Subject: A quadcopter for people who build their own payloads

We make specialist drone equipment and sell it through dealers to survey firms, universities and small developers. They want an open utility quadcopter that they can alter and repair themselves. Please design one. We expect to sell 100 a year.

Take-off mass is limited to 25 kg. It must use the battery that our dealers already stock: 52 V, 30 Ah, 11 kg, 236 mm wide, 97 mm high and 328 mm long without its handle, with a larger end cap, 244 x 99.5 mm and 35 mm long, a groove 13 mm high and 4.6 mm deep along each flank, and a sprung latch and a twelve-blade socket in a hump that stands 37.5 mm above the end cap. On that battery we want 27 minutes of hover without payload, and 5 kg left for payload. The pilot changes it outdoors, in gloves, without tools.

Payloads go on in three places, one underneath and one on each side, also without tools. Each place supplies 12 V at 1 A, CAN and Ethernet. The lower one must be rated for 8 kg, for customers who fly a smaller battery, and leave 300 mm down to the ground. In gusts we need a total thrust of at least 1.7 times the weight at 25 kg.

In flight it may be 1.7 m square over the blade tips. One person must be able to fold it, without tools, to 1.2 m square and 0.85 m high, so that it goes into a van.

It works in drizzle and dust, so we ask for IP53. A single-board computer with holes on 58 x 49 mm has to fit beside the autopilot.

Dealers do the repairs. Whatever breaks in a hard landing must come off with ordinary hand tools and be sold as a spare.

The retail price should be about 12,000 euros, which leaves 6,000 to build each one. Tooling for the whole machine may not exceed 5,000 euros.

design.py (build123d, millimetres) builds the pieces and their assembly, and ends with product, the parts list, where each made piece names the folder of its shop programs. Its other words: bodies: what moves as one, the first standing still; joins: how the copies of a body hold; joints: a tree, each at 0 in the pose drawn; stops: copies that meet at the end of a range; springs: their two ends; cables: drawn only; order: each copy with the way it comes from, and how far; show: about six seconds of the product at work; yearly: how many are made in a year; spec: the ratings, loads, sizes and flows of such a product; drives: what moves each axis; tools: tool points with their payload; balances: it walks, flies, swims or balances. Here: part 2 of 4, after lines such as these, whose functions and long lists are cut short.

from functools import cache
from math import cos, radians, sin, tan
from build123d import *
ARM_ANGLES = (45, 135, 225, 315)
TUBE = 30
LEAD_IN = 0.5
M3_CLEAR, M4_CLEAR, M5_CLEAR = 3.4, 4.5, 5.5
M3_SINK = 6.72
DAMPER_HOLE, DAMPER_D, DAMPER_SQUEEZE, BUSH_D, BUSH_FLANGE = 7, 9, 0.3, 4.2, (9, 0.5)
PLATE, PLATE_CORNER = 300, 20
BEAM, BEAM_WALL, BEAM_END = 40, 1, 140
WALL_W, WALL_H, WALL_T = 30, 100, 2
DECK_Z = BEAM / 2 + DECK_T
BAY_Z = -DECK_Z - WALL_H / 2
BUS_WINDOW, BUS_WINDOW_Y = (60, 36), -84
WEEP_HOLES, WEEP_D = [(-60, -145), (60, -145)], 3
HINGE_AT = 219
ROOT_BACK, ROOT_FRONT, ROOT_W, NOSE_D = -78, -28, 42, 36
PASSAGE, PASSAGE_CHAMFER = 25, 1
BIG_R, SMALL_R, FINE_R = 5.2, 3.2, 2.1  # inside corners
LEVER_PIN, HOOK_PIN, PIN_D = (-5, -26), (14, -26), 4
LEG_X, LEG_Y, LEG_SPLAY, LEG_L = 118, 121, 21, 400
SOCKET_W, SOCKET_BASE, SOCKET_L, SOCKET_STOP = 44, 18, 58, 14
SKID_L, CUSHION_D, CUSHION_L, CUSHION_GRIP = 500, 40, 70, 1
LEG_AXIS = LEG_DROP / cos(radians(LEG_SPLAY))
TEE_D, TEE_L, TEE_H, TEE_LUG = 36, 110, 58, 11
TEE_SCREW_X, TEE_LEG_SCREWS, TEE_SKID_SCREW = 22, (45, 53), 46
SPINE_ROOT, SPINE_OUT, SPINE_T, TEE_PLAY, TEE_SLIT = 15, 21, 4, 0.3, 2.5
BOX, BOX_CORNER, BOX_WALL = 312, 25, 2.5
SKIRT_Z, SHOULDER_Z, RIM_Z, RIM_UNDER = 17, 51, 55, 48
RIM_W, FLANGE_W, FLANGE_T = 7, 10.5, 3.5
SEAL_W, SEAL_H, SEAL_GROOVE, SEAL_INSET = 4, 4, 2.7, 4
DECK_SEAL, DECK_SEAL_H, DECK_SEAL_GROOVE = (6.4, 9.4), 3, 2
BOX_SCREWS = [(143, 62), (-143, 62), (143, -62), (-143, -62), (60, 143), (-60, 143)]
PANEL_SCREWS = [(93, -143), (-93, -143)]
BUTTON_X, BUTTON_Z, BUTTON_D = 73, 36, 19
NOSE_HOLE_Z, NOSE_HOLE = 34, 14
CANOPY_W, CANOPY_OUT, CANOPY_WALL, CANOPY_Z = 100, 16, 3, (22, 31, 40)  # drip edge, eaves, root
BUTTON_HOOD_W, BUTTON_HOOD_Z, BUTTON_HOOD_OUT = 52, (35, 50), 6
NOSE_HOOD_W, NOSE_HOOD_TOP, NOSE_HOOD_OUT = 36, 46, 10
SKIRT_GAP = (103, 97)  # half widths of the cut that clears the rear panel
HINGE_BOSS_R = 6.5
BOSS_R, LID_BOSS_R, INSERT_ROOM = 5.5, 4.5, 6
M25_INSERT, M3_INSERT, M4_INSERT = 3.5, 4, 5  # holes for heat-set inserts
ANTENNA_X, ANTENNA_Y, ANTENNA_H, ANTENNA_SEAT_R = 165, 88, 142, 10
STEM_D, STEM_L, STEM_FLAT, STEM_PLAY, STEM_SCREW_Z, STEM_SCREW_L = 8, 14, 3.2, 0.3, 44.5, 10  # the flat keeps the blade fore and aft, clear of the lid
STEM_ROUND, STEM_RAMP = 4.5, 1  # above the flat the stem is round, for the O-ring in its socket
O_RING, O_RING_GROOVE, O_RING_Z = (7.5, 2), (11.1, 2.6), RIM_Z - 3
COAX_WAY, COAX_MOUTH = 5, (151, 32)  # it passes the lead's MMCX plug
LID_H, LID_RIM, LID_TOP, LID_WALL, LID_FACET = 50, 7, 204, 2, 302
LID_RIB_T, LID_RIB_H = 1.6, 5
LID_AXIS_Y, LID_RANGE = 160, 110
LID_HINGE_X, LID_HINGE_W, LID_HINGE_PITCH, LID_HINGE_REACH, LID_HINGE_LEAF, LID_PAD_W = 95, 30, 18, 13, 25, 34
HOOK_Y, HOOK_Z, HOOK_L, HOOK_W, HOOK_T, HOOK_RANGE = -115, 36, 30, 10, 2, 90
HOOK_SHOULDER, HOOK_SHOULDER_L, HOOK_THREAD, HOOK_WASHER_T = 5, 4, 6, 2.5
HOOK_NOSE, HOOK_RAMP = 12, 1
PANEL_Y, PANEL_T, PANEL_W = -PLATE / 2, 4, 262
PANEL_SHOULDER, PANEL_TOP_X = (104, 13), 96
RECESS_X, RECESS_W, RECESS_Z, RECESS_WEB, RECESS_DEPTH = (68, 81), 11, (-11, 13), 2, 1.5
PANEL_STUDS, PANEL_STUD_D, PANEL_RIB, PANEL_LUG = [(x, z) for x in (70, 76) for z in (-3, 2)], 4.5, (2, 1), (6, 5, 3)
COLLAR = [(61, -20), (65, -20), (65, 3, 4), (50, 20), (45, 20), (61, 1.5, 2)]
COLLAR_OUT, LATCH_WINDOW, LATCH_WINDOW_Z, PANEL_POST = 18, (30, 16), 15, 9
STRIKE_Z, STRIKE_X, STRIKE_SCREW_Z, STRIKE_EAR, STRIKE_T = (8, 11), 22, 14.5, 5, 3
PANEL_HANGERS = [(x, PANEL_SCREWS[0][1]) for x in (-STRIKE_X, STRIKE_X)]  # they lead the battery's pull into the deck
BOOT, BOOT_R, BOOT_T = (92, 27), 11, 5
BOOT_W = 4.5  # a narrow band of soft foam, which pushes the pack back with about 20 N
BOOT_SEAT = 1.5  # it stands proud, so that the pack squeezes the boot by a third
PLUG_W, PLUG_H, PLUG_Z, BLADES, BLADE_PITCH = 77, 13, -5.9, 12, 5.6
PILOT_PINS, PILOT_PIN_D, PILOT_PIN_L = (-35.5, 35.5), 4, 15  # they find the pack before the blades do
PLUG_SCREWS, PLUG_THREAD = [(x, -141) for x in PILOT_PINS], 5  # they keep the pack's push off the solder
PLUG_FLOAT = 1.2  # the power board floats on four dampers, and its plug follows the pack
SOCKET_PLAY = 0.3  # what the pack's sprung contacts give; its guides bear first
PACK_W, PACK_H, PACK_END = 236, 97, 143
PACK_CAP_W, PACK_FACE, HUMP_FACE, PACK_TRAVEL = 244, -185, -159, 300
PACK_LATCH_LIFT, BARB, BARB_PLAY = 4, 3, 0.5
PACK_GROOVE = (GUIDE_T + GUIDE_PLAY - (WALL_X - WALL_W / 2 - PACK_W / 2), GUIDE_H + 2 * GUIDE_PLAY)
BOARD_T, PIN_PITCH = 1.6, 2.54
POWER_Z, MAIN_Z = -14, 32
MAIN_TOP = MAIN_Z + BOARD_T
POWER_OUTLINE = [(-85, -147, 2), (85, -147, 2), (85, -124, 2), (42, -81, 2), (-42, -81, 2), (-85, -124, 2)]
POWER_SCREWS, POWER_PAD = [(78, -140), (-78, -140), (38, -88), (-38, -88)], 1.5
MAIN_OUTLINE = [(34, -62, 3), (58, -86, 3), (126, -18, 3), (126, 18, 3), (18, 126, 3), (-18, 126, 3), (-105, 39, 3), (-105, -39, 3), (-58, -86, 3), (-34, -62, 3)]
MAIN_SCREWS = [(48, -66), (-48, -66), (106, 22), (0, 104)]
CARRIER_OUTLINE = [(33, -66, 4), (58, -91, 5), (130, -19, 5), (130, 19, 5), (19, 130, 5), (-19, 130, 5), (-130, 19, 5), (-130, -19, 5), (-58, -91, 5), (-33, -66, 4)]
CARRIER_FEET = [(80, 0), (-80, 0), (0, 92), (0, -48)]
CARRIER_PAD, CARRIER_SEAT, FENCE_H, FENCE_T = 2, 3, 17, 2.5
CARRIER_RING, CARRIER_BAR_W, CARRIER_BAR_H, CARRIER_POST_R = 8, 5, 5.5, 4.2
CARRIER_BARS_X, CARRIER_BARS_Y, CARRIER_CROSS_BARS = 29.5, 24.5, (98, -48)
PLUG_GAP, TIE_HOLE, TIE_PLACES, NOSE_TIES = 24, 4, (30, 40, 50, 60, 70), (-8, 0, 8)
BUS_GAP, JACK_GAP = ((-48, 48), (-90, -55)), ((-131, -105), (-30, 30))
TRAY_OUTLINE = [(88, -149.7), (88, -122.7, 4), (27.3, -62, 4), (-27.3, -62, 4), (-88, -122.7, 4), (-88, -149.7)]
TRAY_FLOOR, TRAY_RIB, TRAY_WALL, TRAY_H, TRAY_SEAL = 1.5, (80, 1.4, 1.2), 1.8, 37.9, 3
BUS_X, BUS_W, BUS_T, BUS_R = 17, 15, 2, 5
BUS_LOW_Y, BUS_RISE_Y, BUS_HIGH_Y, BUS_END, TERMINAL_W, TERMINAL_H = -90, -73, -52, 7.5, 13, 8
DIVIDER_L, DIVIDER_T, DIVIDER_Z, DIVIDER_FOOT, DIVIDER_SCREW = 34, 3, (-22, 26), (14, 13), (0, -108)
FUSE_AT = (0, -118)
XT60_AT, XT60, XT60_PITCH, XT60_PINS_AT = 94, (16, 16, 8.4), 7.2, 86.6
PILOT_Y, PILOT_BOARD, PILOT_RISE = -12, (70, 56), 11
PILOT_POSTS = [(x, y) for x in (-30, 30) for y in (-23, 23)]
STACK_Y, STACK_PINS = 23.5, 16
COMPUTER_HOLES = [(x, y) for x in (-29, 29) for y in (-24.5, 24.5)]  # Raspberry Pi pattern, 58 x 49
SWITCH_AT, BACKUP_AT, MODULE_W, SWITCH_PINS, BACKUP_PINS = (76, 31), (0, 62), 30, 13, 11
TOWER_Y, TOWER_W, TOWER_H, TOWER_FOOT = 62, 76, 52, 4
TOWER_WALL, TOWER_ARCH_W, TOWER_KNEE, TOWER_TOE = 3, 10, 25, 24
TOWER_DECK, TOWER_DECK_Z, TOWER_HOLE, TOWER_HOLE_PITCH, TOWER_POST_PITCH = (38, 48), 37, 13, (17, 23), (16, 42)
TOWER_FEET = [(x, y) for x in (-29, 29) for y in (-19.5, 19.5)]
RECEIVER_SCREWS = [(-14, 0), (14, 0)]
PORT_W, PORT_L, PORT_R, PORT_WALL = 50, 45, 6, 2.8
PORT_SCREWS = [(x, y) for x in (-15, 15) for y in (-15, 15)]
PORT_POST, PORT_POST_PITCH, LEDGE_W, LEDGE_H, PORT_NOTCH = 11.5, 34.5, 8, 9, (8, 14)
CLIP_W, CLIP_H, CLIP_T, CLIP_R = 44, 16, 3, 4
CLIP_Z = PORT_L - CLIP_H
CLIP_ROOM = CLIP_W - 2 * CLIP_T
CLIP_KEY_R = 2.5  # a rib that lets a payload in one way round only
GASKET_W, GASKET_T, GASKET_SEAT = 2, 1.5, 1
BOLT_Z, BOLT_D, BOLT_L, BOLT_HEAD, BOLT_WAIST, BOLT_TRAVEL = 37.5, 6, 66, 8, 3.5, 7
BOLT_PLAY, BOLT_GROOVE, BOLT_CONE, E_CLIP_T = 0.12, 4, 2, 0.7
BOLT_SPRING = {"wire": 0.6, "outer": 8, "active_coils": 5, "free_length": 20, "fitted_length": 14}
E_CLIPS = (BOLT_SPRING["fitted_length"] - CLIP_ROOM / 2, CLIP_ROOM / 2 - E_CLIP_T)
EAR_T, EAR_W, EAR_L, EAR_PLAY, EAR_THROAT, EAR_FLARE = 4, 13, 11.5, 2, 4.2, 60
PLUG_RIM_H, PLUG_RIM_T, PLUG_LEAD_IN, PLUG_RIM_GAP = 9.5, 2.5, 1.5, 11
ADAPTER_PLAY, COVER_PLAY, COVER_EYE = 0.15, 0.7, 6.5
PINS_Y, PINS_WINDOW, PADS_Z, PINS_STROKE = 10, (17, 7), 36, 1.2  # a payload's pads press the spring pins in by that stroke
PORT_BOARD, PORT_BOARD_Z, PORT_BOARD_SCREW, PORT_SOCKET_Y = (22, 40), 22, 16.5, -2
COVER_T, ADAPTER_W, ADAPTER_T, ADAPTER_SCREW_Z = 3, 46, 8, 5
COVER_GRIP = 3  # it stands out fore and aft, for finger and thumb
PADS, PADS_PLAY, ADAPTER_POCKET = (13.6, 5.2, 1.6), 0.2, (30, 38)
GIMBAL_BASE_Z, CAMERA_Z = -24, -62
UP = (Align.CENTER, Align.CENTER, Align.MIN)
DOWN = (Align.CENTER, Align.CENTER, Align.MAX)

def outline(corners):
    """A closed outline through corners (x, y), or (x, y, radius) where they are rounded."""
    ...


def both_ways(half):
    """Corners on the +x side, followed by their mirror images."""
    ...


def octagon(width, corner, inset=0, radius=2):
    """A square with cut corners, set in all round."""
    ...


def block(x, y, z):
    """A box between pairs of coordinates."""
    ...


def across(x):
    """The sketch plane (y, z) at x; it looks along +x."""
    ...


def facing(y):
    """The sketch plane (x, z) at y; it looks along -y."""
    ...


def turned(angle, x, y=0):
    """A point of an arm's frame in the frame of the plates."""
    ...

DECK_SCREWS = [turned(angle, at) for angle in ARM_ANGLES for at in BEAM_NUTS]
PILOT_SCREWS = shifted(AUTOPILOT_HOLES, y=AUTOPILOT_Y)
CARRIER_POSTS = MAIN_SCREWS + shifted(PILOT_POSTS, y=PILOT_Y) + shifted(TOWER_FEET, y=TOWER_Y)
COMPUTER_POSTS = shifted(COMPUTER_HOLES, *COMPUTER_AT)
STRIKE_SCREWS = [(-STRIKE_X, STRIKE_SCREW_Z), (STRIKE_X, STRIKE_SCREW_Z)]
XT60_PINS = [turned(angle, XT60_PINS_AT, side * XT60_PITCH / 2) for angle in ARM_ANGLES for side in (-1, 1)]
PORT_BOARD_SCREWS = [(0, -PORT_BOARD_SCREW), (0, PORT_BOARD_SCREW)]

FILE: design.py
def make_tee():
    """y runs along the skid, z up the leg, x toward the other skid."""
    lug_out, leg_end = TEE_SCREW_X + 4, LEG_AXIS - SOCKET_STOP - LEG_L
    with BuildPart() as tee:
        Cylinder(TEE_D / 2, TEE_L, rotation=(90, 0, 0))
        Cylinder(TEE_D / 2 - 0.4, TEE_H, align=UP)
        with BuildSketch(Plane.XZ):  # spine up the leg
            add(outline([(-SPINE_ROOT, 0), (-SPINE_OUT, 0), (-SPINE_OUT, TEE_H - 3), (-SPINE_ROOT, TEE_H)]))
        extrude(amount=SPINE_T / 2, both=True)
        with BuildSketch():  # spine along the skid
            add(outline([(-SPINE_ROOT, -TEE_L / 2), (-SPINE_OUT, 6 - TEE_L / 2), (-SPINE_OUT, TEE_L / 2 - 6), (-SPINE_ROOT, TEE_L / 2)]))
        extrude(amount=SPINE_T / 2, both=True)
        with BuildSketch(Plane.XZ):
            add(outline([(14, TEE_H - 26), (lug_out, TEE_H - 18, 3), (lug_out, TEE_H, 3), (14, TEE_H)]))
        extrude(amount=TEE_LUG / 2, both=True)
        with BuildSketch():
            with Locations((lug_out - 7, TEE_SKID_SCREW), (lug_out - 7, -TEE_SKID_SCREW)):
                RectangleRounded(14, 16, 3)
        extrude(amount=TEE_LUG / 2, both=True)
        with Locations(Plane.XZ):
            Hole((TUBE + TEE_PLAY) / 2)
            with Locations(*[(TEE_SCREW_X, z) for z in TEE_LEG_SCREWS]):
                Hole(M3_CLEAR / 2)
        with Locations(Pos(Z=leg_end)):
            Cylinder((TUBE + TEE_PLAY) / 2, TEE_H, align=UP, mode=Mode.SUBTRACT)
        with Locations(Pos(Z=TEE_H), *[Plane((0, way * TEE_L / 2, 0), z_dir=(0, way, 0)) for way in (-1, 1)]):
            Cone(TUBE / 2 - LEAD_IN, TUBE / 2 + LEAD_IN, 2 * LEAD_IN, align=DOWN, mode=Mode.SUBTRACT)
        Cylinder(PASSAGE / 2, TEE_H, align=UP, mode=Mode.SUBTRACT)
        with Locations((TEE_SCREW_X, TEE_SKID_SCREW), (TEE_SCREW_X, -TEE_SKID_SCREW)):
            Hole(M3_CLEAR / 2)
        add(block((0, lug_out), (-TEE_L, TEE_L), (-TEE_SLIT / 2, TEE_SLIT / 2)), mode=Mode.SUBTRACT)
        add(block((0, lug_out), (-TEE_SLIT / 2, TEE_SLIT / 2), (leg_end + 6, TEE_H)), mode=Mode.SUBTRACT)
    return tee.part


def make_cushion():
    return make_sleeve(CUSHION_D, TUBE - CUSHION_GRIP, CUSHION_L)


# ---------------------------------------------------------------- cockpit
LID_HINGE_SCREWS = [side * LID_HINGE_X + offset for side in (-1, 1) for offset in (-LID_HINGE_PITCH / 2, LID_HINGE_PITCH / 2)]


def cockpit_ring(outer, inner):
    """A band that follows the enclosure's wall between two insets."""
    with BuildSketch() as ring:
        add(octagon(BOX, BOX_CORNER, outer))
        add(octagon(BOX, BOX_CORNER, inner), mode=Mode.SUBTRACT)
    return ring.sketch


def hood(half_width, bottom, top, wall=2.5):
    """A rain canopy seen from its open side."""
    return outline(both_ways([(half_width - wall, top - wall, 2), (half_width - wall, bottom), (half_width, bottom), (half_width, top, 2 + wall)]))


def antenna_stem(play=0):
    """The antenna's round stem, with its flat toward the cockpit."""
    with BuildSketch() as stem:
        Circle(STEM_D / 2 + play)
        with Locations((-STEM_FLAT - play, 0)):
            Rectangle(STEM_D, 2 * STEM_D, align=(Align.MAX, Align.CENTER), mode=Mode.SUBTRACT)
    return stem.sketch


def make_enclosure():
    side, inside, socket = BOX / 2, BOX / 2 - BOX_WALL, (STEM_D + STEM_PLAY) / 2
    tip, (drip, eaves, ridge) = -side - CANOPY_OUT, CANOPY_Z
    with BuildPart() as box:
        extrude(Pos(Z=SKIRT_Z) * octagon(BOX, BOX_CORNER), SHOULDER_Z - SKIRT_Z)
        chamfer(box.edges().group_by(Axis.Z)[-1], 1)
        for y in (-ANTENNA_Y, ANTENNA_Y):  # antenna brackets
            with BuildSketch(Plane((side - 1.5, y, SKIRT_Z + 1))):
                Circle(2)
            with BuildSketch(Plane((ANTENNA_X, y, RIM_Z - STEM_L))):
                Circle(ANTENNA_SEAT_R)
            loft()
            with Locations((ANTENNA_X, y, RIM_Z)):
                Cylinder(ANTENNA_SEAT_R, STEM_L, align=DOWN)
        extrude(octagon(BOX, BOX_CORNER, BOX_WALL), RIM_Z, mode=Mode.SUBTRACT)
        extrude(Pos(Z=RIM_UNDER) * cockpit_ring(BOX_WALL, BOX_WALL + RIM_W), RIM_Z - RIM_UNDER)
        extrude(Pos(Z=RIM_Z) * cockpit_ring(SEAL_INSET, SEAL_INSET + SEAL_W), -SEAL_GROOVE, mode=Mode.SUBTRACT)
        with BuildSketch(Plane.XY.offset(DECK_Z)):  # flange and screw lugs
            add(cockpit_ring(1, FLANGE_W))
            with Locations(*BOX_SCREWS, *PANEL_SCREWS, *PANEL_HANGERS):
                Circle(5)
                Circle(M3_CLEAR / 2, mode=Mode.SUBTRACT)
        extrude(amount=FLANGE_T)
        extrude(Pos(Z=DECK_Z) * cockpit_ring(*DECK_SEAL), DECK_SEAL_GROOVE, mode=Mode.SUBTRACT)
        with Locations(*[Plane((x, inside + 1, RIM_Z - LID_HINGE_REACH), z_dir=(0, 1, 0)) for x in LID_HINGE_SCREWS]):  # bosses behind the lid's hinges
            Cylinder(HINGE_BOSS_R, INSERT_ROOM + 0.5, align=DOWN)
        for angle in ARM_ANGLES:  # the skirt clears the hinges and the rear panel
            with Locations(Rot(Z=angle) * Location(across(HINGE_AT))):
                Cylinder(NOSE_D / 2 + 1.5, 30, align=DOWN, mode=Mode.SUBTRACT)
        extrude(facing(-inside + 1) * outline(both_ways(list(zip(SKIRT_GAP, (SKIRT_Z, DECK_Z))))), 6, mode=Mode.SUBTRACT)
        with BuildSketch(across(-CANOPY_W / 2)):  # canopy over the battery's plug
            add(outline([(-side, drip), (tip, drip), (tip, eaves, 2), (-side, ridge)]))
        extrude(amount=CANOPY_W)
        with BuildSketch(across(CANOPY_WALL - CANOPY_W / 2)):
            add(outline([(-side, drip), (tip, drip), (tip, eaves - CANOPY_WALL), (-side, ridge - CANOPY_WALL)]))
        extrude(amount=CANOPY_W - 2 * CANOPY_WALL, mode=Mode.SUBTRACT)
        extrude(facing(-side) * Pos(BUTTON_X) * hood(BUTTON_HOOD_W / 2, *BUTTON_HOOD_Z), BUTTON_HOOD_OUT)
        extrude(facing(side + NOSE_HOOD_OUT) * hood(NOSE_HOOD_W / 2, DECK_Z + 1, NOSE_HOOD_TOP), NOSE_HOOD_OUT + BOX_WALL + 1.5)
        with Locations(facing(-side) * Pos(BUTTON_X, BUTTON_Z)):
            Hole(BUTTON_D / 2, BOX_WALL)
        with Locations(facing(inside) * Pos(0, NOSE_HOLE_Z)):
            Hole(NOSE_HOLE / 2, BOX_WALL)
        with Locations(*[Plane((x, side, RIM_Z - LID_HINGE_REACH), z_dir=(0, 1, 0)) for x in LID_HINGE_SCREWS]):
            Hole(M3_INSERT / 2, INSERT_ROOM)
        for way in (-1, 1):
            with Locations(Plane((way * side, HOOK_Y, HOOK_Z), z_dir=(way, 0, 0))):
                Cylinder(BOSS_R, INSERT_ROOM + 4, align=DOWN)
                Hole(M4_INSERT / 2, INSERT_ROOM + 2)
            add(block((way * side, way * (side + 3)), (HOOK_Y - 14, HOOK_Y - 9), (HOOK_Z - HOOK_W / 2 - 3, HOOK_Z - HOOK_W / 2)))  # rest of the open hook
        for y in (-ANTENNA_Y, ANTENNA_Y):  # keyed socket of each antenna, its locking screw, and the way for its lead
            extrude(Pos(ANTENNA_X, y, RIM_Z) * antenna_stem(STEM_PLAY / 2), -STEM_L - 0.5, mode=Mode.SUBTRACT)
            with Locations((ANTENNA_X, y, RIM_Z)):
                CounterSinkHole(socket, socket + LEAD_IN, STEM_ROUND + 0.5, 90)
                with Locations(Pos(Z=-STEM_ROUND - 0.5)):
                    Cone(socket - STEM_RAMP, socket, STEM_RAMP, align=DOWN, mode=Mode.SUBTRACT)
            with Locations((ANTENNA_X, y, O_RING_Z)):
                Cylinder(O_RING_GROOVE[0] / 2, O_RING_GROOVE[1], mode=Mode.SUBTRACT)
            with Locations(Plane((inside, y, STEM_SCREW_Z), z_dir=(-1, 0, 0))):
                CounterBoreHole(M3_CLEAR / 2, M3_INSERT / 2, INSERT_ROOM - 1, ANTENNA_X - inside)
            foot, mouth = Vector(ANTENNA_X, y, RIM_Z - STEM_L), Vector(COAX_MOUTH[0], y, COAX_MOUTH[1])
            with Locations(Plane(foot, z_dir=mouth - foot)):
                Cylinder(COAX_WAY / 2, (mouth - foot).length, align=UP, mode=Mode.SUBTRACT)
    return box.part


def make_lid_seal():
    with BuildPart() as seal:
        extrude(cockpit_ring(SEAL_INSET, SEAL_INSET + SEAL_W), SEAL_H)
    return seal.part


def make_deck_seal():
    with BuildPart() as seal:
        extrude(cockpit_ring(*DECK_SEAL), DECK_SEAL_H)
    return seal.part


def lid_dome(wall):
    """The faceted lid, set in by wall."""
    base, corner = BOX - 2 * BOX_WALL, (BOX - BOX_CORNER) * 2 ** 0.5 - 2 * BOX_WALL
    with BuildPart() as dome:
        extrude(octagon(BOX, BOX_CORNER, BOX_WALL + wall), LID_H - wall)
        for bottom, top, angle in ((base, LID_TOP, 0), (corner, LID_FACET, 45)):
            slope = (bottom - top) / (LID_H - LID_RIM)
            thinned = wall * (4 + slope ** 2) ** 0.5
            for z in (0, LID_H + 1):
                with BuildSketch(Plane.XY.offset(z)):
                    Rectangle(bottom - slope * (z - LID_RIM) - thinned, bottom - slope * (z - LID_RIM) - thinned, rotation=angle)
            loft(mode=Mode.INTERSECT)
        if not wall:
            fillet(dome.faces().sort_by(Axis.Z)[-1].edges(), 6)
    return dome.part


def make_lid():
    side = BOX / 2
    with BuildPart() as lid:
        add(lid_dome(0))
        for way in (-1, 1):  # pads for the hinges, anchors for the hooks
            add(block((way * LID_HINGE_X - LID_PAD_W / 2, way * LID_HINGE_X + LID_PAD_W / 2), (side - 30, side), (1, LID_HINGE_LEAF + 1)))
            add(block((way * (side - 16), way * (side - 0.5)), (HOOK_Y - 7, HOOK_Y + 7), (3, HOOK_Z + HOOK_L - RIM_Z + 5)))
        add(lid_dome(LID_WALL), mode=Mode.SUBTRACT)
        extrude(cockpit_ring(BOX_WALL + 1, BOX_WALL + RIM_W), 2.5)
        with Locations(Pos(Z=LID_H - 1)):  # ribs under the roof
            with GridLocations(LID_TOP / 2, 0, 2, 1):
                Box(LID_RIB_T, LID_TOP, LID_RIB_H, align=DOWN)
            Box(LID_TOP, LID_RIB_T, LID_RIB_H, align=DOWN)
        with Locations(*[Plane((x, side, LID_HINGE_REACH), z_dir=(0, 1, 0)) for x in LID_HINGE_SCREWS]):
            Cylinder(LID_BOSS_R, INSERT_ROOM + 2, align=DOWN)
            Hole(M3_INSERT / 2, INSERT_ROOM)
        with Locations(*[Plane((way * (side - 0.5), HOOK_Y, HOOK_Z + HOOK_L - RIM_Z), z_dir=(way, 0, 0)) for way in (-1, 1)]):
            Cylinder(LID_BOSS_R, 10, align=DOWN)
            Hole(PIN_D / 2 + 0.1, 7.5)
    return lid.part


def hinge_leaf(way):
    """One leaf of a friction hinge about x, reaching up (1) or down (-1); the lower one carries the pin and the stop."""
    back, third = BOX / 2 - LID_AXIS_Y, LID_HINGE_W / 6
    with BuildPart() as leaf:
        add(block((-3 * third, 3 * third), (back, back + 2), (way * 4.2, way * LID_HINGE_LEAF)))
        for start, length in ((-third + 0.1, 2 * third - 0.2),) if way > 0 else ((-3 * third, 2 * third), (third, 2 * third)):
            with BuildSketch(across(start)):
                Circle(-back - 0.1)
                add(outline([(back, way), (0, way), (back + 2, way * 6), (back, way * 6)]))
                if way < 0:
                    add(Rot(Z=-LID_RANGE) * outline([(back + 2, 0), (3, 0), (1, 8), (back + 2, 8)]))
            extrude(amount=length)
        Cylinder(2 if way < 0 else 2.03, LID_HINGE_W, rotation=(0, 90, 0), mode=Mode.ADD if way < 0 else Mode.SUBTRACT)
        with Locations(*[facing(back) * Pos(x, way * LID_HINGE_REACH) for x in (-LID_HINGE_PITCH / 2, LID_HINGE_PITCH / 2)]):
            Hole(M3_CLEAR / 2, 2)
    return leaf.part


def make_lower_leaf():
    return hinge_leaf(-1)


def make_upper_leaf():
    return hinge_leaf(1)


def make_lid_hook():
    """It pivots at the origin; its throat, open to +x, follows the arc of the lid's pin, and its ramp draws the lid down."""
    throat = PIN_D + 0.2
    jaw = HOOK_L + throat / 2
    with BuildPart() as hook:
        with BuildSketch():
            add(outline([(-HOOK_W / 2, -HOOK_W / 2, 4.9), (HOOK_W / 2, -HOOK_W / 2, 4.9), (HOOK_W / 2, HOOK_L),
                         (0.5, HOOK_L), (0.5, jaw), (HOOK_NOSE, jaw + HOOK_RAMP, 0.5), (HOOK_NOSE, HOOK_L + 7, 1.5), (-HOOK_W / 2 - 3, HOOK_L + 10, 2),
                         (-HOOK_W / 2 - 3, HOOK_L - 4, 3), (-HOOK_W / 2, HOOK_L - 9, 3)]))
            with BuildLine():
                path = CenterArc((0, 0), HOOK_L + 0.1, 70, 19.8)
            SlotArc(path, throat, mode=Mode.SUBTRACT)
            Circle(HOOK_SHOULDER / 2 + 0.15, mode=Mode.SUBTRACT)
        extrude(amount=HOOK_T)
    return hook.part


def boot_outline():
    with BuildSketch() as sketch:
        RectangleRounded(*BOOT, BOOT_R)
        RectangleRounded(BOOT[0] - 2 * BOOT_W, BOOT[1] - 2 * BOOT_W, BOOT_R - BOOT_W, mode=Mode.SUBTRACT)
    return sketch.sketch


def make_rear_panel():
    outside, top, post = PANEL_Y - PANEL_T, BEAM / 2, PANEL_POST / 2
    low, high = RECESS_Z
    with BuildPart() as panel:
        with BuildSketch(facing(PANEL_Y)):
            add(outline(both_ways([(PANEL_W / 2, -top), (PANEL_W / 2, PANEL_SHOULDER[1]), PANEL_SHOULDER, (PANEL_TOP_X, top)])))
            with Locations((0, PLUG_Z)):
                RectangleRounded(PLUG_W + 2 * PLUG_FLOAT, PLUG_H + 2 * PLUG_FLOAT, 2, mode=Mode.SUBTRACT)
            with Locations((0, LATCH_WINDOW_Z)):  # the battery's latch reaches through
                RectangleRounded(*LATCH_WINDOW, 1, mode=Mode.SUBTRACT)
        extrude(amount=PANEL_T)
        with BuildSketch(facing(outside)):  # webbed recesses
            for way in (-1, 1):
                for x in RECESS_X:
                    near, far = way * x, way * (x + RECESS_W)
                    add(outline([(near, high), (far, low), (near, low)]))
                    add(outline([(near + way * RECESS_WEB, high), (far, high), (far, low + RECESS_WEB * (high - low) / RECESS_W)]))
        extrude(amount=-RECESS_DEPTH, mode=Mode.SUBTRACT)
        extrude(facing(outside) * Pos(Y=PLUG_Z) * boot_outline(), BOOT_SEAT)
        for way in (-1, 1):  # upright ribs, and a lug at each end of the boot
            add(block((way * PANEL_TOP_X, way * (PANEL_TOP_X - PANEL_RIB[0])), (outside, outside - PANEL_RIB[1]), (-top, top)))
            with Locations(facing(outside) * Pos(way * (BOOT[0] + PANEL_LUG[0] + 1) / 2, PLUG_Z)):
                Box(*PANEL_LUG, align=UP)
        with BuildSketch(facing(outside + RECESS_DEPTH)):  # four hollow studs
            with Locations(*PANEL_STUDS):
                Circle(PANEL_STUD_D / 2)
        extrude(amount=RECESS_DEPTH + 1.5)
        with Locations(*[facing(outside - 1.5) * Pos(stud) for stud in PANEL_STUDS]):
            Hole(1, 1.5)
        with BuildSketch(facing(outside)):  # canopy round the battery's hump
            for way in (-1, 1):
                add(outline([(way * x, *rest) for x, *rest in COLLAR]))
        extrude(amount=COLLAR_OUT)
        for points, bottom in ((PANEL_SCREWS, -top), (PANEL_HANGERS, STRIKE_Z[0])):
            for x, y in points:
                with BuildSketch(Plane.XY.offset(top)):
                    add(outline([(x - post, PANEL_Y), (x + post, PANEL_Y), (x + post, y + post, 4), (x - post, y + post, 4)]))
                extrude(amount=bottom - top)
        with Locations(*[Pos(x, y, top) for x, y in PANEL_SCREWS + PANEL_HANGERS], *[Pos(x, y, -top) * Rot(X=180) for x, y in PANEL_SCREWS]):
            Hole(M3_INSERT / 2, INSERT_ROOM + 1)
        with Locations(*[facing(outside) * Pos(screw) for screw in STRIKE_SCREWS]):
            Hole(M3_INSERT / 2, INSERT_ROOM)
        for angle in ARM_ANGLES[2:]:  # its ends wrap the noses of the hinges
            with Locations(Rot(Z=angle) * Location(across(HINGE_AT))):
                Cylinder(NOSE_D / 2 + 2.5, 40, align=DOWN, mode=Mode.SUBTRACT)
                with Locations(Pos(Z=ROOT_FRONT + 3)):
                    Box(ROOT_W + 1, BEAM, 20, align=DOWN, mode=Mode.SUBTRACT)
    return panel.part


def strike_blank():
    bottom, top = STRIKE_Z
    inner, outer, tip = STRIKE_X - STRIKE_EAR, STRIKE_X + STRIKE_EAR, STRIKE_SCREW_Z + STRIKE_EAR
    return outline(both_ways([(outer, bottom, 1), (outer, tip, 3), (inner, tip, 3), (inner, top, 1)]))


def make_strike():
    with BuildPart() as strike:
        extrude(strike_blank(), STRIKE_T)
        with Locations(*[(x, y, STRIKE_T) for x, y in STRIKE_SCREWS]):
            CounterSinkHole(M3_CLEAR / 2, M3_SINK / 2, counter_sink_angle=90)
    return strike.part


def make_plug_boot():
    with BuildPart() as boot:
        extrude(boot_outline(), BOOT_T)
    return boot.part


def make_button():
    with BuildPart() as button:
        Cylinder(11, 2.5, align=UP)
        chamfer(button.edges().sort_by(Axis.Z)[-1], 1)
        Cylinder(8, 3.2, align=UP)
        Cylinder(BUTTON_D / 2, 12, align=DOWN)
        Box(13, 11, 22, align=DOWN)
    return button.part


def make_antenna():
    with BuildPart() as antenna:
        with BuildSketch(Plane.XY.offset(21)):
            add(octagon(11, 2.5, radius=0.5))
        with BuildSketch(Plane.XY.offset(48)):
            add(octagon(11, 2.5, radius=0.5))
        loft()
        with BuildSketch(across(-5)):
            add(outline(both_ways([(5, 46), (9, 54), (8, ANTENNA_H, 6)])))
        extrude(amount=10)
        chamfer([e for e in antenna.edges() if abs(abs(e.center().X) - 5) < 0.01 and e.center().Z > 56], 2)
        Cylinder(5, 21, align=UP)
        extrude(antenna_stem(), -STEM_L)
        chamfer(antenna.edges().group_by(Axis.Z)[0], LEAD_IN)
        Cylinder(STEM_D / 2, STEM_ROUND, align=DOWN)
        with Locations(Pos(Z=-STEM_ROUND)):
            Cone(STEM_D / 2 - STEM_RAMP, STEM_D / 2, STEM_RAMP, align=DOWN)
    return antenna.part


def make_antenna_o_ring():
    bore, cord = O_RING
    with BuildPart() as ring:
        Torus((bore + cord) / 2, cord / 2)
    return ring.part


# ---------------------------------------------------------------- battery
def plug_blades(play=0):
    with BuildSketch() as blades:
        with Locations((0, PLUG_Z)):
            with GridLocations(BLADE_PITCH, 0, BLADES, 1):
                Rectangle(1 + 2 * play, 8 + 2 * play)
    return blades.sketch


def make_battery():
    bottom, top = BAY_Z - WALL_H / 2, BAY_Z + WALL_H / 2 - 0.5
    recess = PACK_FACE + 16
    with BuildPart() as pack:
        with BuildSketch(facing(PACK_END)):
            with Locations((0, bottom + PACK_H / 2)):
                RectangleRounded(PACK_W, PACK_H, 6)
            with Locations((PACK_W / 2, BAY_Z), (-PACK_W / 2, BAY_Z)):
                Rectangle(2 * PACK_GROOVE[0], PACK_GROOVE[1], mode=Mode.SUBTRACT)
        extrude(amount=PACK_END + PLATE / 2)
        with BuildSketch(facing(-PLATE / 2)):  # end cap with the hump that holds socket and latch
            add(outline(both_ways([(PACK_CAP_W / 2, bottom, 8), (PACK_CAP_W / 2, top, 8)])))
        extrude(amount=-PACK_FACE - PLATE / 2)
        extrude(facing(HUMP_FACE) * outline(both_ways([(55, top - 5), (55, 0, 3), (42, 16, 3)])), HUMP_FACE - PACK_FACE)
        loft([facing(PACK_FACE) * outline(both_ways([(108, bottom + 1), (92, -92), (92, -52), (114, -48), (84, -28)])),
              facing(recess) * outline(both_ways([(82, bottom + 9), (84, -92), (84, -54), (85, -50), (78, -36)]))], mode=Mode.SUBTRACT)
        with BuildSketch(facing(recess)):  # charge display
            add(outline(both_ways([(71, -112), (71, -107), (35, -90)])))
        extrude(amount=2.5)
        with Locations(facing(recess - 2.5)):
            with Locations((20, -102)):
                Cylinder(6.5, 1, align=UP)
            with Locations(*[(x, -103) for x in (-27, -19, -11, -3, 5)]):
                Hole(1.4, 1)
        for way in (-1, 1):  # strap handle between two anchors
            add(block((way * 89, way * 117), (PACK_FACE - 5, PACK_FACE + 4), (-79, -54)))
        with BuildSketch(across(-89)):
            with Locations((PACK_FACE - 1, -66.5)):
                RectangleRounded(6, 21, 2)
                with Locations((-3, -4), (-3, 0), (-3, 4)):
                    Circle(0.7, mode=Mode.SUBTRACT)
        extrude(amount=178)
        with Locations(*[facing(PACK_FACE) * Pos(x, z) for x in (-114, 114) for z in (-31, -112)]):
            Hole(3.8, 5)
        loft([facing(PACK_FACE) * outline(both_ways([(45, -17), (45, 2), (36, 17)])),
              facing(PACK_FACE + 6) * outline(both_ways([(34, -9), (34, 2), (30, 17)]))], mode=Mode.SUBTRACT)
        add(block((-25.2, 25.2), (PACK_FACE, PACK_FACE + 13.2), (-5, 17)), mode=Mode.SUBTRACT)
        add(block((-28.2, 28.2), (PACK_FACE + 8.8, PACK_FACE + 13.2), (-5, 7 + PACK_LATCH_LIFT)), mode=Mode.SUBTRACT)
        add(block((-14.2, 14.2), (PACK_FACE, HUMP_FACE), (STRIKE_Z[1], 17)), mode=Mode.SUBTRACT)
        extrude(facing(HUMP_FACE) * plug_blades(SOCKET_PLAY), 11, mode=Mode.SUBTRACT)
        with Locations(*[Plane((x, HUMP_FACE, PLUG_Z), z_dir=(0, 1, 0)) for x in PILOT_PINS]):
            Hole(PILOT_PIN_D / 2 + SOCKET_PLAY, PILOT_PIN_L + 1)
    return pack.part


def make_battery_latch():
    """Lifted by its ribbed face, it draws its barb from behind the strike."""
    behind, rest = PANEL_Y - PANEL_T + BARB_PLAY, STRIKE_Z[1] + 0.1
    with BuildPart() as latch:
        with BuildSketch(across(-25)):
            add(outline([(PACK_FACE + 4, -5), (PACK_FACE + 13, -5), (PACK_FACE + 13, 15), (PACK_FACE + 4, 15, 1)]))
            with Locations(*[(PACK_FACE + 4, z) for z in (-1, 3, 7, 11)]):
                Rectangle(2, 1.6, mode=Mode.SUBTRACT)
        extrude(amount=50)
        add(block((-28, 28), (PACK_FACE + 9, PACK_FACE + 13), (-5, 7)))
        with BuildSketch(across(-14)):
            add(outline([(PACK_FACE + 12, rest), (behind, rest), (behind, rest - BARB), (behind + 1, rest - BARB),
                         (behind + 7, rest + 1), (behind + 7, rest + 3), (PACK_FACE + 12, rest + 3)]))
        extrude(amount=28)
    return latch.part


# ---------------------------------------------------------------- boards and what carries them
def bare_board(shape, holes, small_holes=(), dampers=()):
    with BuildPart() as board:
        extrude(shape, BOARD_T)
        for points, size in ((holes, 3.2), (small_holes, 2.7), (dampers, DAMPER_HOLE)):
            if points:
                with Locations(*points):
                    Hole(size / 2)
    return board.part


def rounded_rectangle(width, height, radius):
    with BuildSketch() as sketch:
        RectangleRounded(width, height, radius)
    return sketch.sketch


def make_power_board():
    return bare_board(outline(POWER_OUTLINE), [], PLUG_SCREWS, POWER_SCREWS)

def make_main_board():
    return bare_board(outline(MAIN_OUTLINE), CARRIER_POSTS, COMPUTER_POSTS + XT60_PINS)


def make_pilot_board():
    return bare_board(rounded_rectangle(*PILOT_BOARD, 3), PILOT_POSTS, PILOT_SCREWS)


def make_port_board():
    return bare_board(rounded_rectangle(*PORT_BOARD, 2), [], PORT_BOARD_SCREWS)


def tray_wall(width):
    """A band inside the tray's edge; it is open to the rear, where the panel closes it."""
    side, rear = TRAY_OUTLINE[0]
    with BuildSketch() as room:
        offset(outline(TRAY_OUTLINE), amount=-width, kind=Kind.INTERSECTION, mode=Mode.ADD)
    with BuildSketch() as band:
        add(outline(TRAY_OUTLINE))
        add(room.sketch, mode=Mode.SUBTRACT)
        with Locations((0, rear)):
            Rectangle(2 * (side - width), 4 * width, mode=Mode.SUBTRACT)
    return band.sketch


def make_power_tray():
    """Its walls shut the power board and the window above it off from the open frame; ribs run out from its four bosses, and two holes drain it."""
    with BuildPart() as tray:
        extrude(outline(TRAY_OUTLINE), TRAY_FLOOR)
        with BuildSketch(Plane.XY.offset(TRAY_FLOOR)):
            with Locations(*POWER_SCREWS, FUSE_AT):
                for angle in (0, 45, 90, 135):
                    Rectangle(*TRAY_RIB[:2], rotation=angle)
            add(outline(TRAY_OUTLINE), mode=Mode.INTERSECT)
        extrude(amount=TRAY_RIB[2])
        extrude(tray_wall(TRAY_WALL), TRAY_H)
        extrude(Pos(Z=TRAY_H) * tray_wall(TRAY_SEAL), -TRAY_WALL)
        with Locations(*POWER_SCREWS):
            Cylinder(DAMPER_D / 2, POWER_Z + BEAM / 2 - POWER_PAD, align=UP)
            Hole(M3_CLEAR / 2)
        with Locations(*WEEP_HOLES):
            Hole(WEEP_D / 2)
    return tray.part


def make_tray_seal():
    with BuildPart() as seal:
        extrude(tray_wall(TRAY_SEAL), TRAY_SEAL)
    return seal.part


def make_carrier():
    rise = MAIN_Z - DECK_Z - CARRIER_PAD
    shape = outline(CARRIER_OUTLINE)
    with BuildSketch() as within_fence:
        offset(shape, amount=-FENCE_T)
    with BuildSketch() as within_ring:
        offset(shape, amount=-CARRIER_RING, kind=Kind.INTERSECTION)
    with BuildPart() as carrier:
        extrude(shape, FENCE_H)
        extrude(Pos(Z=rise) * within_fence.sketch, FENCE_H, mode=Mode.SUBTRACT)
        extrude(within_ring.sketch, rise, mode=Mode.SUBTRACT)
        for angle in ARM_ANGLES:  # the fence is open at the drives' plugs, and pierced for cable ties
            with Locations(Rot(Z=angle) * Pos(XT60_AT + 10, 0, rise)):
                Box(20, PLUG_GAP, FENCE_H, align=UP, mode=Mode.SUBTRACT)
            ties = [side * y for side in (-1, 1) for y in TIE_PLACES if turned(angle, XT60_AT, side * y)[1] > BUS_HIGH_Y]
            with Locations(*[Rot(Z=angle) * Location(across(XT60_AT + 10)) * Pos(y, rise + 4) for y in ties]):
                Cylinder(TIE_HOLE / 2, 8, mode=Mode.SUBTRACT)
        with Locations(*[facing(CARRIER_OUTLINE[4][1]) * Pos(x, rise + 4) for x in NOSE_TIES]):
            Cylinder(TIE_HOLE / 2, 8, mode=Mode.SUBTRACT)
        add(block(*BUS_GAP, (rise, FENCE_H)), mode=Mode.SUBTRACT)  # under the bus bars
        add(block(*JACK_GAP, (rise + 3, FENCE_H)), mode=Mode.SUBTRACT)  # under the computer's jacks
        with BuildSketch():  # bars under the posts
            with GridLocations(2 * CARRIER_BARS_X, 0, 2, 1):
                Rectangle(CARRIER_BAR_W, PLATE)
            with GridLocations(0, 2 * CARRIER_BARS_Y, 1, 2):
                Rectangle(PLATE, CARRIER_BAR_W)
            with Locations(*CARRIER_FEET[:2]):
                Rectangle(CARRIER_BAR_W, 2 * CARRIER_BARS_Y)
            with Locations(*[(0, y) for y in CARRIER_CROSS_BARS]):
                Rectangle(2 * CARRIER_BARS_X, CARRIER_BAR_W)
            with Locations(*MAIN_SCREWS[:2]):
                Rectangle(CARRIER_RING, 2 * CARRIER_RING, align=(Align.CENTER, Align.MAX))
            with Locations(*CARRIER_FEET):
                Circle(DAMPER_D / 2 + 3)
            add(shape, mode=Mode.INTERSECT)
        extrude(amount=CARRIER_BAR_H)
        for posts, insert in ((CARRIER_POSTS, M3_INSERT), (COMPUTER_POSTS, M25_INSERT)):
            with Locations(*[(x, y, rise) for x, y in posts]):
                Cylinder(CARRIER_POST_R, rise, align=DOWN)
                Hole(insert / 2, INSERT_ROOM + 1)
        with Locations(*[(x, y, CARRIER_BAR_H) for x, y in CARRIER_FEET]):
            CounterBoreHole(DAMPER_HOLE / 2, DAMPER_D / 2 + 1, CARRIER_BAR_H - CARRIER_SEAT)
        with Locations(*DECK_SCREWS):  # room over the heads of the upper deck's screws
            Cylinder(4, 1.5, align=UP, mode=Mode.SUBTRACT)
    return carrier.part


def make_tower():
    side, deck, edge = TOWER_W / 2, TOWER_DECK_Z, TOWER_DECK[0] / 2
    with BuildPart() as tower:
        for y in sorted({y for _, y in TOWER_FEET}):  # two arches
            with BuildSketch(facing(y)):
                add(outline(both_ways([(edge, deck), (side - TOWER_WALL, TOWER_KNEE, 5), (side - TOWER_WALL, TOWER_FOOT), (TOWER_TOE, TOWER_FOOT), (TOWER_TOE, 0),
                                       (side, 0), (side, TOWER_KNEE + TOWER_WALL / 2, 8), (edge + 1, deck + TOWER_WALL)])))
            extrude(amount=TOWER_ARCH_W / 2, both=True)
        with BuildSketch(Plane.XY.offset(deck), Plane.XY.offset(TOWER_H - TOWER_WALL)):  # two pierced decks
            RectangleRounded(*TOWER_DECK, 4)
            with GridLocations(*TOWER_HOLE_PITCH, 2, 2):
                Circle(TOWER_HOLE / 2, mode=Mode.SUBTRACT)
        extrude(amount=TOWER_WALL)
        with Locations(Pos(Z=deck)):
            with GridLocations(*TOWER_POST_PITCH, 3, 2):
                Cylinder(2.2, TOWER_H - deck, align=UP)
        with Locations(*[(x, y, TOWER_H) for x, y in RECEIVER_SCREWS]):
            Cylinder(3.5, TOWER_H - deck, align=DOWN)
            Hole(M25_INSERT / 2, INSERT_ROOM)
        with Locations(*[(x, y, TOWER_FOOT) for x, y in TOWER_FEET]):
            Hole(M3_CLEAR / 2, TOWER_FOOT)
            Cylinder(3.3, TOWER_H, align=UP, mode=Mode.SUBTRACT)
    return tower.part


BUS_LOW_Z, BUS_HIGH_Z = POWER_Z + BOARD_T + TERMINAL_H, MAIN_TOP + TERMINAL_H


def make_bus_bar():
    """A flat braid between two pressed ends: it lets both boards move on their dampers."""
    near, far, outer = BUS_RISE_Y - BUS_T / 2, BUS_RISE_Y + BUS_T / 2, BUS_R + BUS_T
    with BuildPart() as bar:
        with BuildSketch(Plane.YZ):
            add(outline([(BUS_LOW_Y - BUS_END, BUS_LOW_Z), (far, BUS_LOW_Z, outer), (far, BUS_HIGH_Z, BUS_R), (BUS_HIGH_Y + BUS_END, BUS_HIGH_Z),
                         (BUS_HIGH_Y + BUS_END, BUS_HIGH_Z + BUS_T), (near, BUS_HIGH_Z + BUS_T, outer), (near, BUS_LOW_Z + BUS_T, BUS_R), (BUS_LOW_Y - BUS_END, BUS_LOW_Z + BUS_T)]))
        extrude(amount=BUS_W / 2, both=True)
        fillet([e for e in bar.edges().filter_by(Axis.Z) if e.length < BUS_T + 0.1], 3)
        with Locations((0, BUS_LOW_Y), (0, BUS_HIGH_Y)):
            Hole(M5_CLEAR / 2)
    return bar.part


def make_bus_divider():
    """An insulating fin that hangs between the bus bars."""
    edge, (low, high) = BUS_WINDOW_Y - BUS_WINDOW[1] / 2, DIVIDER_Z
    with BuildPart() as divider:
        with BuildSketch(Plane.YZ):
            add(outline([(edge + 0.3, low), (edge + DIVIDER_L, low, 2), (edge + DIVIDER_L, high, 2), (edge + DIVIDER_L / 2, high, 2),
                         (edge - 1, 8), (edge - 1, 0), (edge + 0.3, 0)]))
        extrude(amount=DIVIDER_T / 2, both=True)
        with BuildSketch():
            with Locations(DIVIDER_SCREW):
                RectangleRounded(*DIVIDER_FOOT, 2)
                Circle(M3_CLEAR / 2, mode=Mode.SUBTRACT)
        extrude(amount=FLANGE_T)
    return divider.part


def make_battery_plug():
    with BuildPart() as plug:
        with BuildSketch(facing(PANEL_Y + 14)):
            with Locations((0, PLUG_Z)):
                RectangleRounded(PLUG_W, PLUG_H, 1)
        extrude(amount=PANEL_Y + 14 - HUMP_FACE - 0.5)
        extrude(facing(HUMP_FACE + 0.5) * plug_blades(), 10.5)
        with Locations(*[facing(HUMP_FACE + 0.5) * Pos(x, PLUG_Z) for x in PILOT_PINS]):
            Cylinder(PILOT_PIN_D / 2, PILOT_PIN_L, align=UP)
        chamfer(plug.edges().group_by(Axis.Y)[0], 1.5)
        with Locations(*[(x, y, POWER_Z + BOARD_T) for x, y in PLUG_SCREWS]):
            Cylinder(2.5 / 2, PLUG_THREAD, align=UP, mode=Mode.SUBTRACT)
    return plug.part


def make_main_fuse():
    with BuildPart() as fuse:
        with BuildSketch():
            RectangleRounded(26, 14, 4)
        extrude(amount=26)
        with BuildSketch(Plane.XY.offset(26)):
            RectangleRounded(22, 10, 2.5)
        extrude(amount=-1.5, mode=Mode.SUBTRACT)
    return fuse.part


def make_terminal():
    with BuildPart() as terminal:
        Box(TERMINAL_W, TERMINAL_W, TERMINAL_H, align=UP)
        chamfer(terminal.edges().filter_by(Axis.Z), 1)
        with Locations(Pos(Z=TERMINAL_H)):
            Hole(5 / 2, TERMINAL_H - 0.5)
    return terminal.part


def xt60_key(tight=0):
    """The XT60 tongue, with its two cut corners."""
    half, high = 6.6 + tight, 2.9 + tight
    return Pos(0, XT60[2] / 2) * outline([(-half, -high), (half - 2, -high), (half, 2 - high), (half, high - 2), (half - 2, high), (-half, high)])


def make_drive_socket():
    with BuildPart() as socket:
        Box(*XT60, align=UP)
        chamfer(socket.edges().filter_by(Axis.X).group_by(Axis.Z)[-1], 1)
        extrude(across(XT60[0] / 2) * xt60_key(), -7.5, mode=Mode.SUBTRACT)
    return socket.part


def make_drive_plug():
    with BuildPart() as plug:
        add(block((XT60[0] / 2, XT60[0] / 2 + 12), (-7.8, 7.8), (0.3, XT60[2] - 0.3)))
        chamfer(plug.edges().filter_by(Axis.X), 1)
        extrude(across(XT60[0] / 2) * xt60_key(0.015), -7.3)
    return plug.part


def make_module(length, width, height, screws, thread=3, radius=4):
    """A cased electronic unit standing on z = 0, with tapped holes in its base."""
    with BuildPart() as case:
        extrude(rounded_rectangle(length, width, radius), height)
        chamfer(case.edges().group_by(Axis.Z)[-1], 1.5)
        with Locations(*screws):
            Cylinder(thread / 2, 7, align=UP, mode=Mode.SUBTRACT)
    return case.part


def make_plug_in_board(pins, rise, chip):
    """A small bought board on two pin rows, with a shield can on top."""
    with BuildPart() as module:
        with GridLocations(0, MODULE_W - 4, 1, 2):
            Box(2 * pins, 2, rise, align=UP)
        extrude(Pos(Z=rise) * rounded_rectangle(MODULE_W, MODULE_W, 2), BOARD_T)
        with Locations(Pos(Z=rise + BOARD_T)):
            Box(*chip, align=UP)
    return module.part


def make_computer():
    """Parts downward; the origin lies on the board, between its four holes."""
    with BuildPart() as computer:
        extrude(Pos(X=-10) * rounded_rectangle(85, 56, 3), BOARD_T)
        with Locations(*COMPUTER_HOLES):
            Hole(2.7 / 2)
        for y, width in ((-18, 16), (1, 13), (19, 13)):  # Ethernet and USB jacks
            add(block((-55, -35), (y - width / 2, y + width / 2), (-13.5, 0)))
        add(block((-25.4, 25.4), (22, 27), (-8.5, 0)))
        add(block((-4, 13), (-10, 7), (-2.5, 0)))
        for x in (-6, 7, 21):
            add(block((x - 4, x + 4), (-29, -21), (-3.2, 0)))
    return computer.part


def make_receiver():
    with BuildPart() as receiver:
        extrude(rounded_rectangle(34, 34, 2), BOARD_T)
        with Locations(*RECEIVER_SCREWS):
            Hole(2.7 / 2)
        Box(22, 28, 8, align=UP)
        extrude(Pos(Z=8) * rounded_rectangle(18, 18, 2), 7)
    return receiver.part


def make_stack_socket():
    with BuildPart() as socket:
        Box(PIN_PITCH * STACK_PINS, 5, PILOT_RISE - 2.5, align=UP)
        with Locations(Pos(Z=2.5)):
            with GridLocations(PIN_PITCH, PIN_PITCH, STACK_PINS, 2):
                Box(0.64, 0.64, PILOT_RISE, align=UP, mode=Mode.SUBTRACT)
    return socket.part


def make_stack_header():
    with BuildPart() as header:
        Box(PIN_PITCH * STACK_PINS, 5, 2.5, align=DOWN)
        with GridLocations(PIN_PITCH, PIN_PITCH, STACK_PINS, 2):
            Box(0.64, 0.64, 8, align=DOWN)
    return header.part


# ---------------------------------------------------------------- payload ports
def make_port_spacer():
    room = PORT_W - 2 * PORT_WALL
    with BuildPart() as spacer:
        with BuildSketch():
            RectangleRounded(PORT_W, PORT_W, PORT_R)
            RectangleRounded(room, room, PORT_R - PORT_WALL, mode=Mode.SUBTRACT)
        extrude(amount=PORT_L)
        with BuildSketch():  # corner posts that carry the clip
            with GridLocations(PORT_POST_PITCH, PORT_POST_PITCH, 2, 2):
                RectangleRounded(PORT_POST, PORT_POST, 3)
            with Locations(*PORT_SCREWS):
                Circle(M3_CLEAR / 2, mode=Mode.SUBTRACT)
        extrude(amount=CLIP_Z)
        for way in (-1, 1):  # ledges for the board
            add(block((-LEDGE_W / 2, LEDGE_W / 2), (way * (PORT_BOARD_SCREW - 3), way * (room / 2 + 1)), (PORT_BOARD_Z - LEDGE_H, PORT_BOARD_Z)))
            with Locations((0, way * PORT_BOARD_SCREW, PORT_BOARD_Z)):
                Hole(M25_INSERT / 2, INSERT_ROOM)
        with Locations(across(0) * Pos(0, BOLT_Z)):
            Hole(BOLT_D / 2 + 0.4)
            Cylinder(BOLT_HEAD / 2 + 0.4, PORT_W, align=UP, mode=Mode.SUBTRACT)
        with BuildSketch(across(0)):  # notch for a lead, or to drain
            RectangleRounded(*PORT_NOTCH, 3)
        extrude(amount=PORT_W, mode=Mode.SUBTRACT)
    return spacer.part


def clip_cup():
    """The room in the clip, with the key on the side away from the pins."""
    with BuildSketch() as cup:
        RectangleRounded(CLIP_ROOM, CLIP_ROOM, SMALL_R)
        with Locations((0, -CLIP_ROOM / 2)):
            Circle(CLIP_KEY_R, mode=Mode.SUBTRACT)
        fillet([v for v in cup.vertices() if abs(abs(v.X) - CLIP_KEY_R) < 0.001], SMALL_R)
    return cup.sketch


def clip_lip():
    return rounded_rectangle(CLIP_W - 2 * GASKET_W, CLIP_W - 2 * GASKET_W, CLIP_R)


def make_port_clip():
    with BuildPart() as clip:
        extrude(rounded_rectangle(CLIP_W, CLIP_W, CLIP_R), CLIP_H - GASKET_SEAT)
        extrude(clip_lip(), CLIP_H)
        extrude(Pos(Z=CLIP_T) * clip_cup(), CLIP_H, mode=Mode.SUBTRACT)
        chamfer(clip.faces().sort_by(Axis.Z)[-1].inner_wires()[0].edges(), 0.3)
        extrude(Pos(Y=PINS_Y) * rounded_rectangle(*PINS_WINDOW, FINE_R), CLIP_T, mode=Mode.SUBTRACT)
        with Locations(*PORT_SCREWS):
            Hole(M3_CLEAR / 2)
        with Locations(across(0) * Pos(0, BOLT_Z - CLIP_Z)):
            Hole(BOLT_D / 2)
    return clip.part


def make_port_gasket():
    """Squeezed by a third, it keeps the contacts dry and the payload's ear pressed on the bolt."""
    with BuildPart() as gasket:
        extrude(rounded_rectangle(CLIP_W, CLIP_W, CLIP_R), GASKET_T)
        extrude(clip_lip(), GASKET_T, mode=Mode.SUBTRACT)
    return gasket.part


BOLT_CONE_AT = EAR_T / 2 + 0.2
BOLT_WAIST_AT = (BOLT_CONE_AT + BOLT_CONE, BOLT_TRAVEL + EAR_T / 2 + EAR_PLAY)
BOLT_SHOULDER = CLIP_W / 2 + BOLT_TRAVEL


def make_port_bolt():
    """Pressed in, it brings its waist to the ear of the payload, which then slips off. Let go, its cone draws the ear home or throws it out."""
    with BuildPart() as bolt:
        Cylinder((BOLT_D - BOLT_PLAY) / 2, BOLT_L)
        with Locations(Pos(Z=BOLT_SHOULDER)):
            Cylinder(BOLT_HEAD / 2, BOLT_L / 2 - BOLT_SHOULDER, align=UP)
        ends = bolt.edges().filter_by(GeomType.CIRCLE).sort_by(Axis.Z)
        chamfer([ends[0], ends[-1]], 0.5)
        with BuildSketch(Plane.XZ):
            add(outline([((BOLT_D - BOLT_PLAY) / 2, BOLT_CONE_AT), (BOLT_WAIST / 2, BOLT_WAIST_AT[0]), (BOLT_WAIST / 2, BOLT_WAIST_AT[1]),
                         (BOLT_D, BOLT_WAIST_AT[1]), (BOLT_D, BOLT_CONE_AT)]))
        revolve(axis=Axis.Z, mode=Mode.SUBTRACT)
        for z in E_CLIPS:
            add(Pos(Z=z - 0.025) * make_sleeve(BOLT_HEAD, BOLT_GROOVE, E_CLIP_T + 0.05), mode=Mode.SUBTRACT)
    return bolt.part


def make_bolt_spring():
    return make_sleeve(BOLT_SPRING["outer"], BOLT_SPRING["outer"] - 2 * BOLT_SPRING["wire"], BOLT_SPRING["fitted_length"])


def plug_rim(play):
    """Outside and inside of the rim that centres a plug in the clip."""
    outer = CLIP_ROOM - play
    return rounded_rectangle(outer, outer, SMALL_R), rounded_rectangle(outer - 2 * PLUG_RIM_T, outer - 2 * PLUG_RIM_T, SMALL_R)


def ear_plan():
    return rounded_rectangle(EAR_T, EAR_W, 0.5)


PLUG_RIM_GAPS = (0, 180, 270)  # two for the bolt, one for the key
EAR_EYE_Z = BOLT_Z - PORT_L
EAR_APEX_Z = EAR_EYE_Z - (BOLT_D ** 2 - EAR_THROAT ** 2) ** 0.5 / 2 + EAR_THROAT / 2 / tan(radians(EAR_FLARE / 2))


def port_plug(flange, thickness, play, eye):
    """What goes into a port: a flange on z = 0, a keyed rim that centres it before the ear meets the bolt, and an ear whose eye opens in a vee."""
    outer, inner = plug_rim(play)
    with BuildPart() as plug:
        extrude(outer, -PLUG_RIM_H)
        chamfer(plug.edges().group_by(Axis.Z)[0], PLUG_LEAD_IN)
        extrude(inner, -PLUG_RIM_H, mode=Mode.SUBTRACT)
        with Locations(*[Rot(Z=angle) * Pos(X=CLIP_ROOM / 2) for angle in PLUG_RIM_GAPS]):
            Box(4 * PLUG_RIM_T, PLUG_RIM_GAP, PLUG_RIM_H, align=DOWN, mode=Mode.SUBTRACT)
        extrude(ear_plan(), -EAR_L)
        with BuildSketch(Plane.YZ):
            with Locations((0, EAR_EYE_Z + (eye - BOLT_D) / 2)):
                Circle(eye / 2)
            add(outline([(0, EAR_APEX_Z)] + both_ways([((EAR_L + EAR_APEX_Z) * tan(radians(EAR_FLARE / 2)), -EAR_L)])))
        extrude(amount=EAR_T, both=True, mode=Mode.SUBTRACT)
        extrude(flange, thickness)
    return plug.part


def make_port_cover():
    with BuildPart() as cover:
        add(port_plug(rounded_rectangle(PORT_W + 2 * COVER_GRIP, PORT_W, PORT_R), COVER_T, COVER_PLAY, COVER_EYE))
        chamfer(cover.edges().group_by(Axis.Z)[-1], 0.8)
    return cover.part


def adapter_flange():
    return rounded_rectangle(ADAPTER_W, ADAPTER_W, CLIP_R)


def pads_window():
    width, height, radius = PADS
    return Pos(Y=PINS_Y) * rounded_rectangle(width + PADS_PLAY, height + PADS_PLAY, radius + PADS_PLAY / 2)


def make_camera_adapter():
    """The payload's half of the clip pair, in aluminium like the other: its ear carries the port's whole rating."""
    with BuildPart() as adapter:
        add(port_plug(adapter_flange(), ADAPTER_T, ADAPTER_PLAY, BOLT_D))
        extrude(Pos(Z=COVER_T) * rounded_rectangle(*ADAPTER_POCKET, SMALL_R), ADAPTER_T, mode=Mode.SUBTRACT)
        extrude(pads_window(), COVER_T, mode=Mode.SUBTRACT)
        with Locations(across(0) * Pos(0, ADAPTER_SCREW_Z)):
            Hole(3 / 2)
    return adapter.part


def make_port_pins(pressed=0):
    length = PADS_Z - PORT_BOARD_Z - BOARD_T
    with BuildPart() as pins:
        Box(5 * PIN_PITCH, 5, length - 3, align=UP)
        with GridLocations(PIN_PITCH, PIN_PITCH, 5, 2):
            Cylinder(0.5, length + PINS_STROKE - pressed, align=UP)
    return pins.part


def make_port_pads():
    with BuildPart() as pads:
        extrude(Pos(Z=COVER_T) * rounded_rectangle(*PADS), PADS_Z - PORT_L - COVER_T)
        with Locations(Pos(Z=COVER_T)):
            Box(16, 7, 1, align=UP)
    return pads.part


# ---------------------------------------------------------------- gimbal camera
def make_gimbal_cradle():
    cheek = ADAPTER_W / 2
    with BuildPart() as cradle:
        extrude(facing(20) * outline(both_ways([(cheek, 0), (cheek, 7.8), (cheek + 3, 7.8), (29, 4), (29, -2)])), 40)
        with Locations((0, -PINS_Y)):
            Hole(4)
        with Locations(*[Plane((way * (cheek + 3), 0, ADAPTER_T - ADAPTER_SCREW_Z), z_dir=(way, 0, 0)) for way in (-1, 1)]):
            Hole(M3_CLEAR / 2, 3)
            Cylinder(3.4, 4, align=UP, mode=Mode.SUBTRACT)
        add(block((-4, 4), (-20, -17), (-1, 0)), mode=Mode.SUBTRACT)  # notch in the rear edge
    return cradle.part


def make_gimbal_damper():
    with BuildPart() as damper:
        Sphere(4.5)
        Box(9, 9, 5, mode=Mode.INTERSECT)
    return damper.part


def make_gimbal_base():
    """It houses the electronics and the stator of the yaw motor."""
    with BuildPart() as base:
        extrude(Pos(Z=-7) * rounded_rectangle(56, 40, 5), -2)
        extrude(Pos(Z=-9) * octagon(40, 6, radius=1), GIMBAL_BASE_Z + 9)
        add(block((-21.5, 21.5), (-11, 11), (GIMBAL_BASE_Z + 1, -9)))  # socket housings at both sides
        add(block((-11, 11), (-20, -19.5), (GIMBAL_BASE_Z + 1.5, -10.5)), mode=Mode.SUBTRACT)  # sunk face
        with Locations(Pos(Z=GIMBAL_BASE_Z)):
            Cylinder(10, 3, align=UP, mode=Mode.SUBTRACT)
            Cylinder(3, 10, align=UP, mode=Mode.SUBTRACT)
    return base.part


def make_gimbal_yaw_arm():
    """The yaw rotor, and the arm down to the stator of the roll motor."""
    with BuildPart() as arm:
        with Locations(Pos(Z=GIMBAL_BASE_Z + 2.95)):
            Cylinder(9.9, 9, align=DOWN)
            Cylinder(2.97, 6.9, align=UP)
        with BuildSketch(Plane.YZ):
            top = GIMBAL_BASE_Z - 1
            add(outline([(0, top), (42, top, 12), (42, CAMERA_Z), (36, CAMERA_Z), (36, top - 5, 7), (0, top - 5)]))
        extrude(amount=6, both=True)
        with Locations(facing(42) * Pos(0, CAMERA_Z)):
            Cylinder(10, 11, align=UP)
        with Locations(facing(31) * Pos(0, CAMERA_Z)):
            Hole(3, 8)
    return arm.part


def make_gimbal_roll_yoke():
    """The roll rotor, and the fork with the pitch motor and its idler."""
    with BuildPart() as yoke:
        with BuildSketch(Plane.XY.offset(CAMERA_Z)):
            add(outline(both_ways([(16, 24), (16, 0), (27.5, 0), (27.5, 14), (19, 28)])))
        extrude(amount=8, both=True)
        with Locations(facing(28) * Pos(0, CAMERA_Z)):
            Cylinder(10, 2.95, align=DOWN)
            Cylinder(2.97, 10.9, align=DOWN)
        with Locations(*[Plane((way * 16, 0, CAMERA_Z), z_dir=(way, 0, 0)) for way in (-1, 1)]):
            Cylinder(11, 11.5, align=UP)
            Cylinder(3, 8, align=UP, mode=Mode.SUBTRACT)
    return yoke.part


def make_gimbal_camera():
    with BuildPart() as camera:
        extrude(facing(16) * rounded_rectangle(31, 31, 7), 38)
        chamfer(camera.faces().filter_by(Axis.Y).edges(), 1.2)
        Cylinder(9, 31.9, rotation=(0, 90, 0))
        Cylinder(2.97, 47.8, rotation=(0, 90, 0))
        with Locations(facing(-22)):
            Hole(10.5, 3)
    return camera.part


def make_gimbal_lens():
    with BuildPart() as lens:
        Cylinder(9, 2.6, align=UP)
        fillet(lens.edges().sort_by(Axis.Z)[-1], 1.5)
    return lens.part


# ---------------------------------------------------------------- standard parts
# head diameter, head height, key
HEADS = {("ISO4762", 2.5): (4.5, 2.5, 2), ("ISO4762", 3): (5.5, 3, 2.5),
         ("ISO7380", 2.5): (4.7, 1.4, 1.5), ("ISO7380", 3): (5.7, 1.65, 2), ("ISO7380", 4): (7.6, 2.2, 2.5), ("ISO7380", 5): (9.5, 2.75, 3),
         ("ISO10642", 3): (6.72, 1.86, 2), ("ISO10642", 4): (8.96, 2.48, 2.5)}
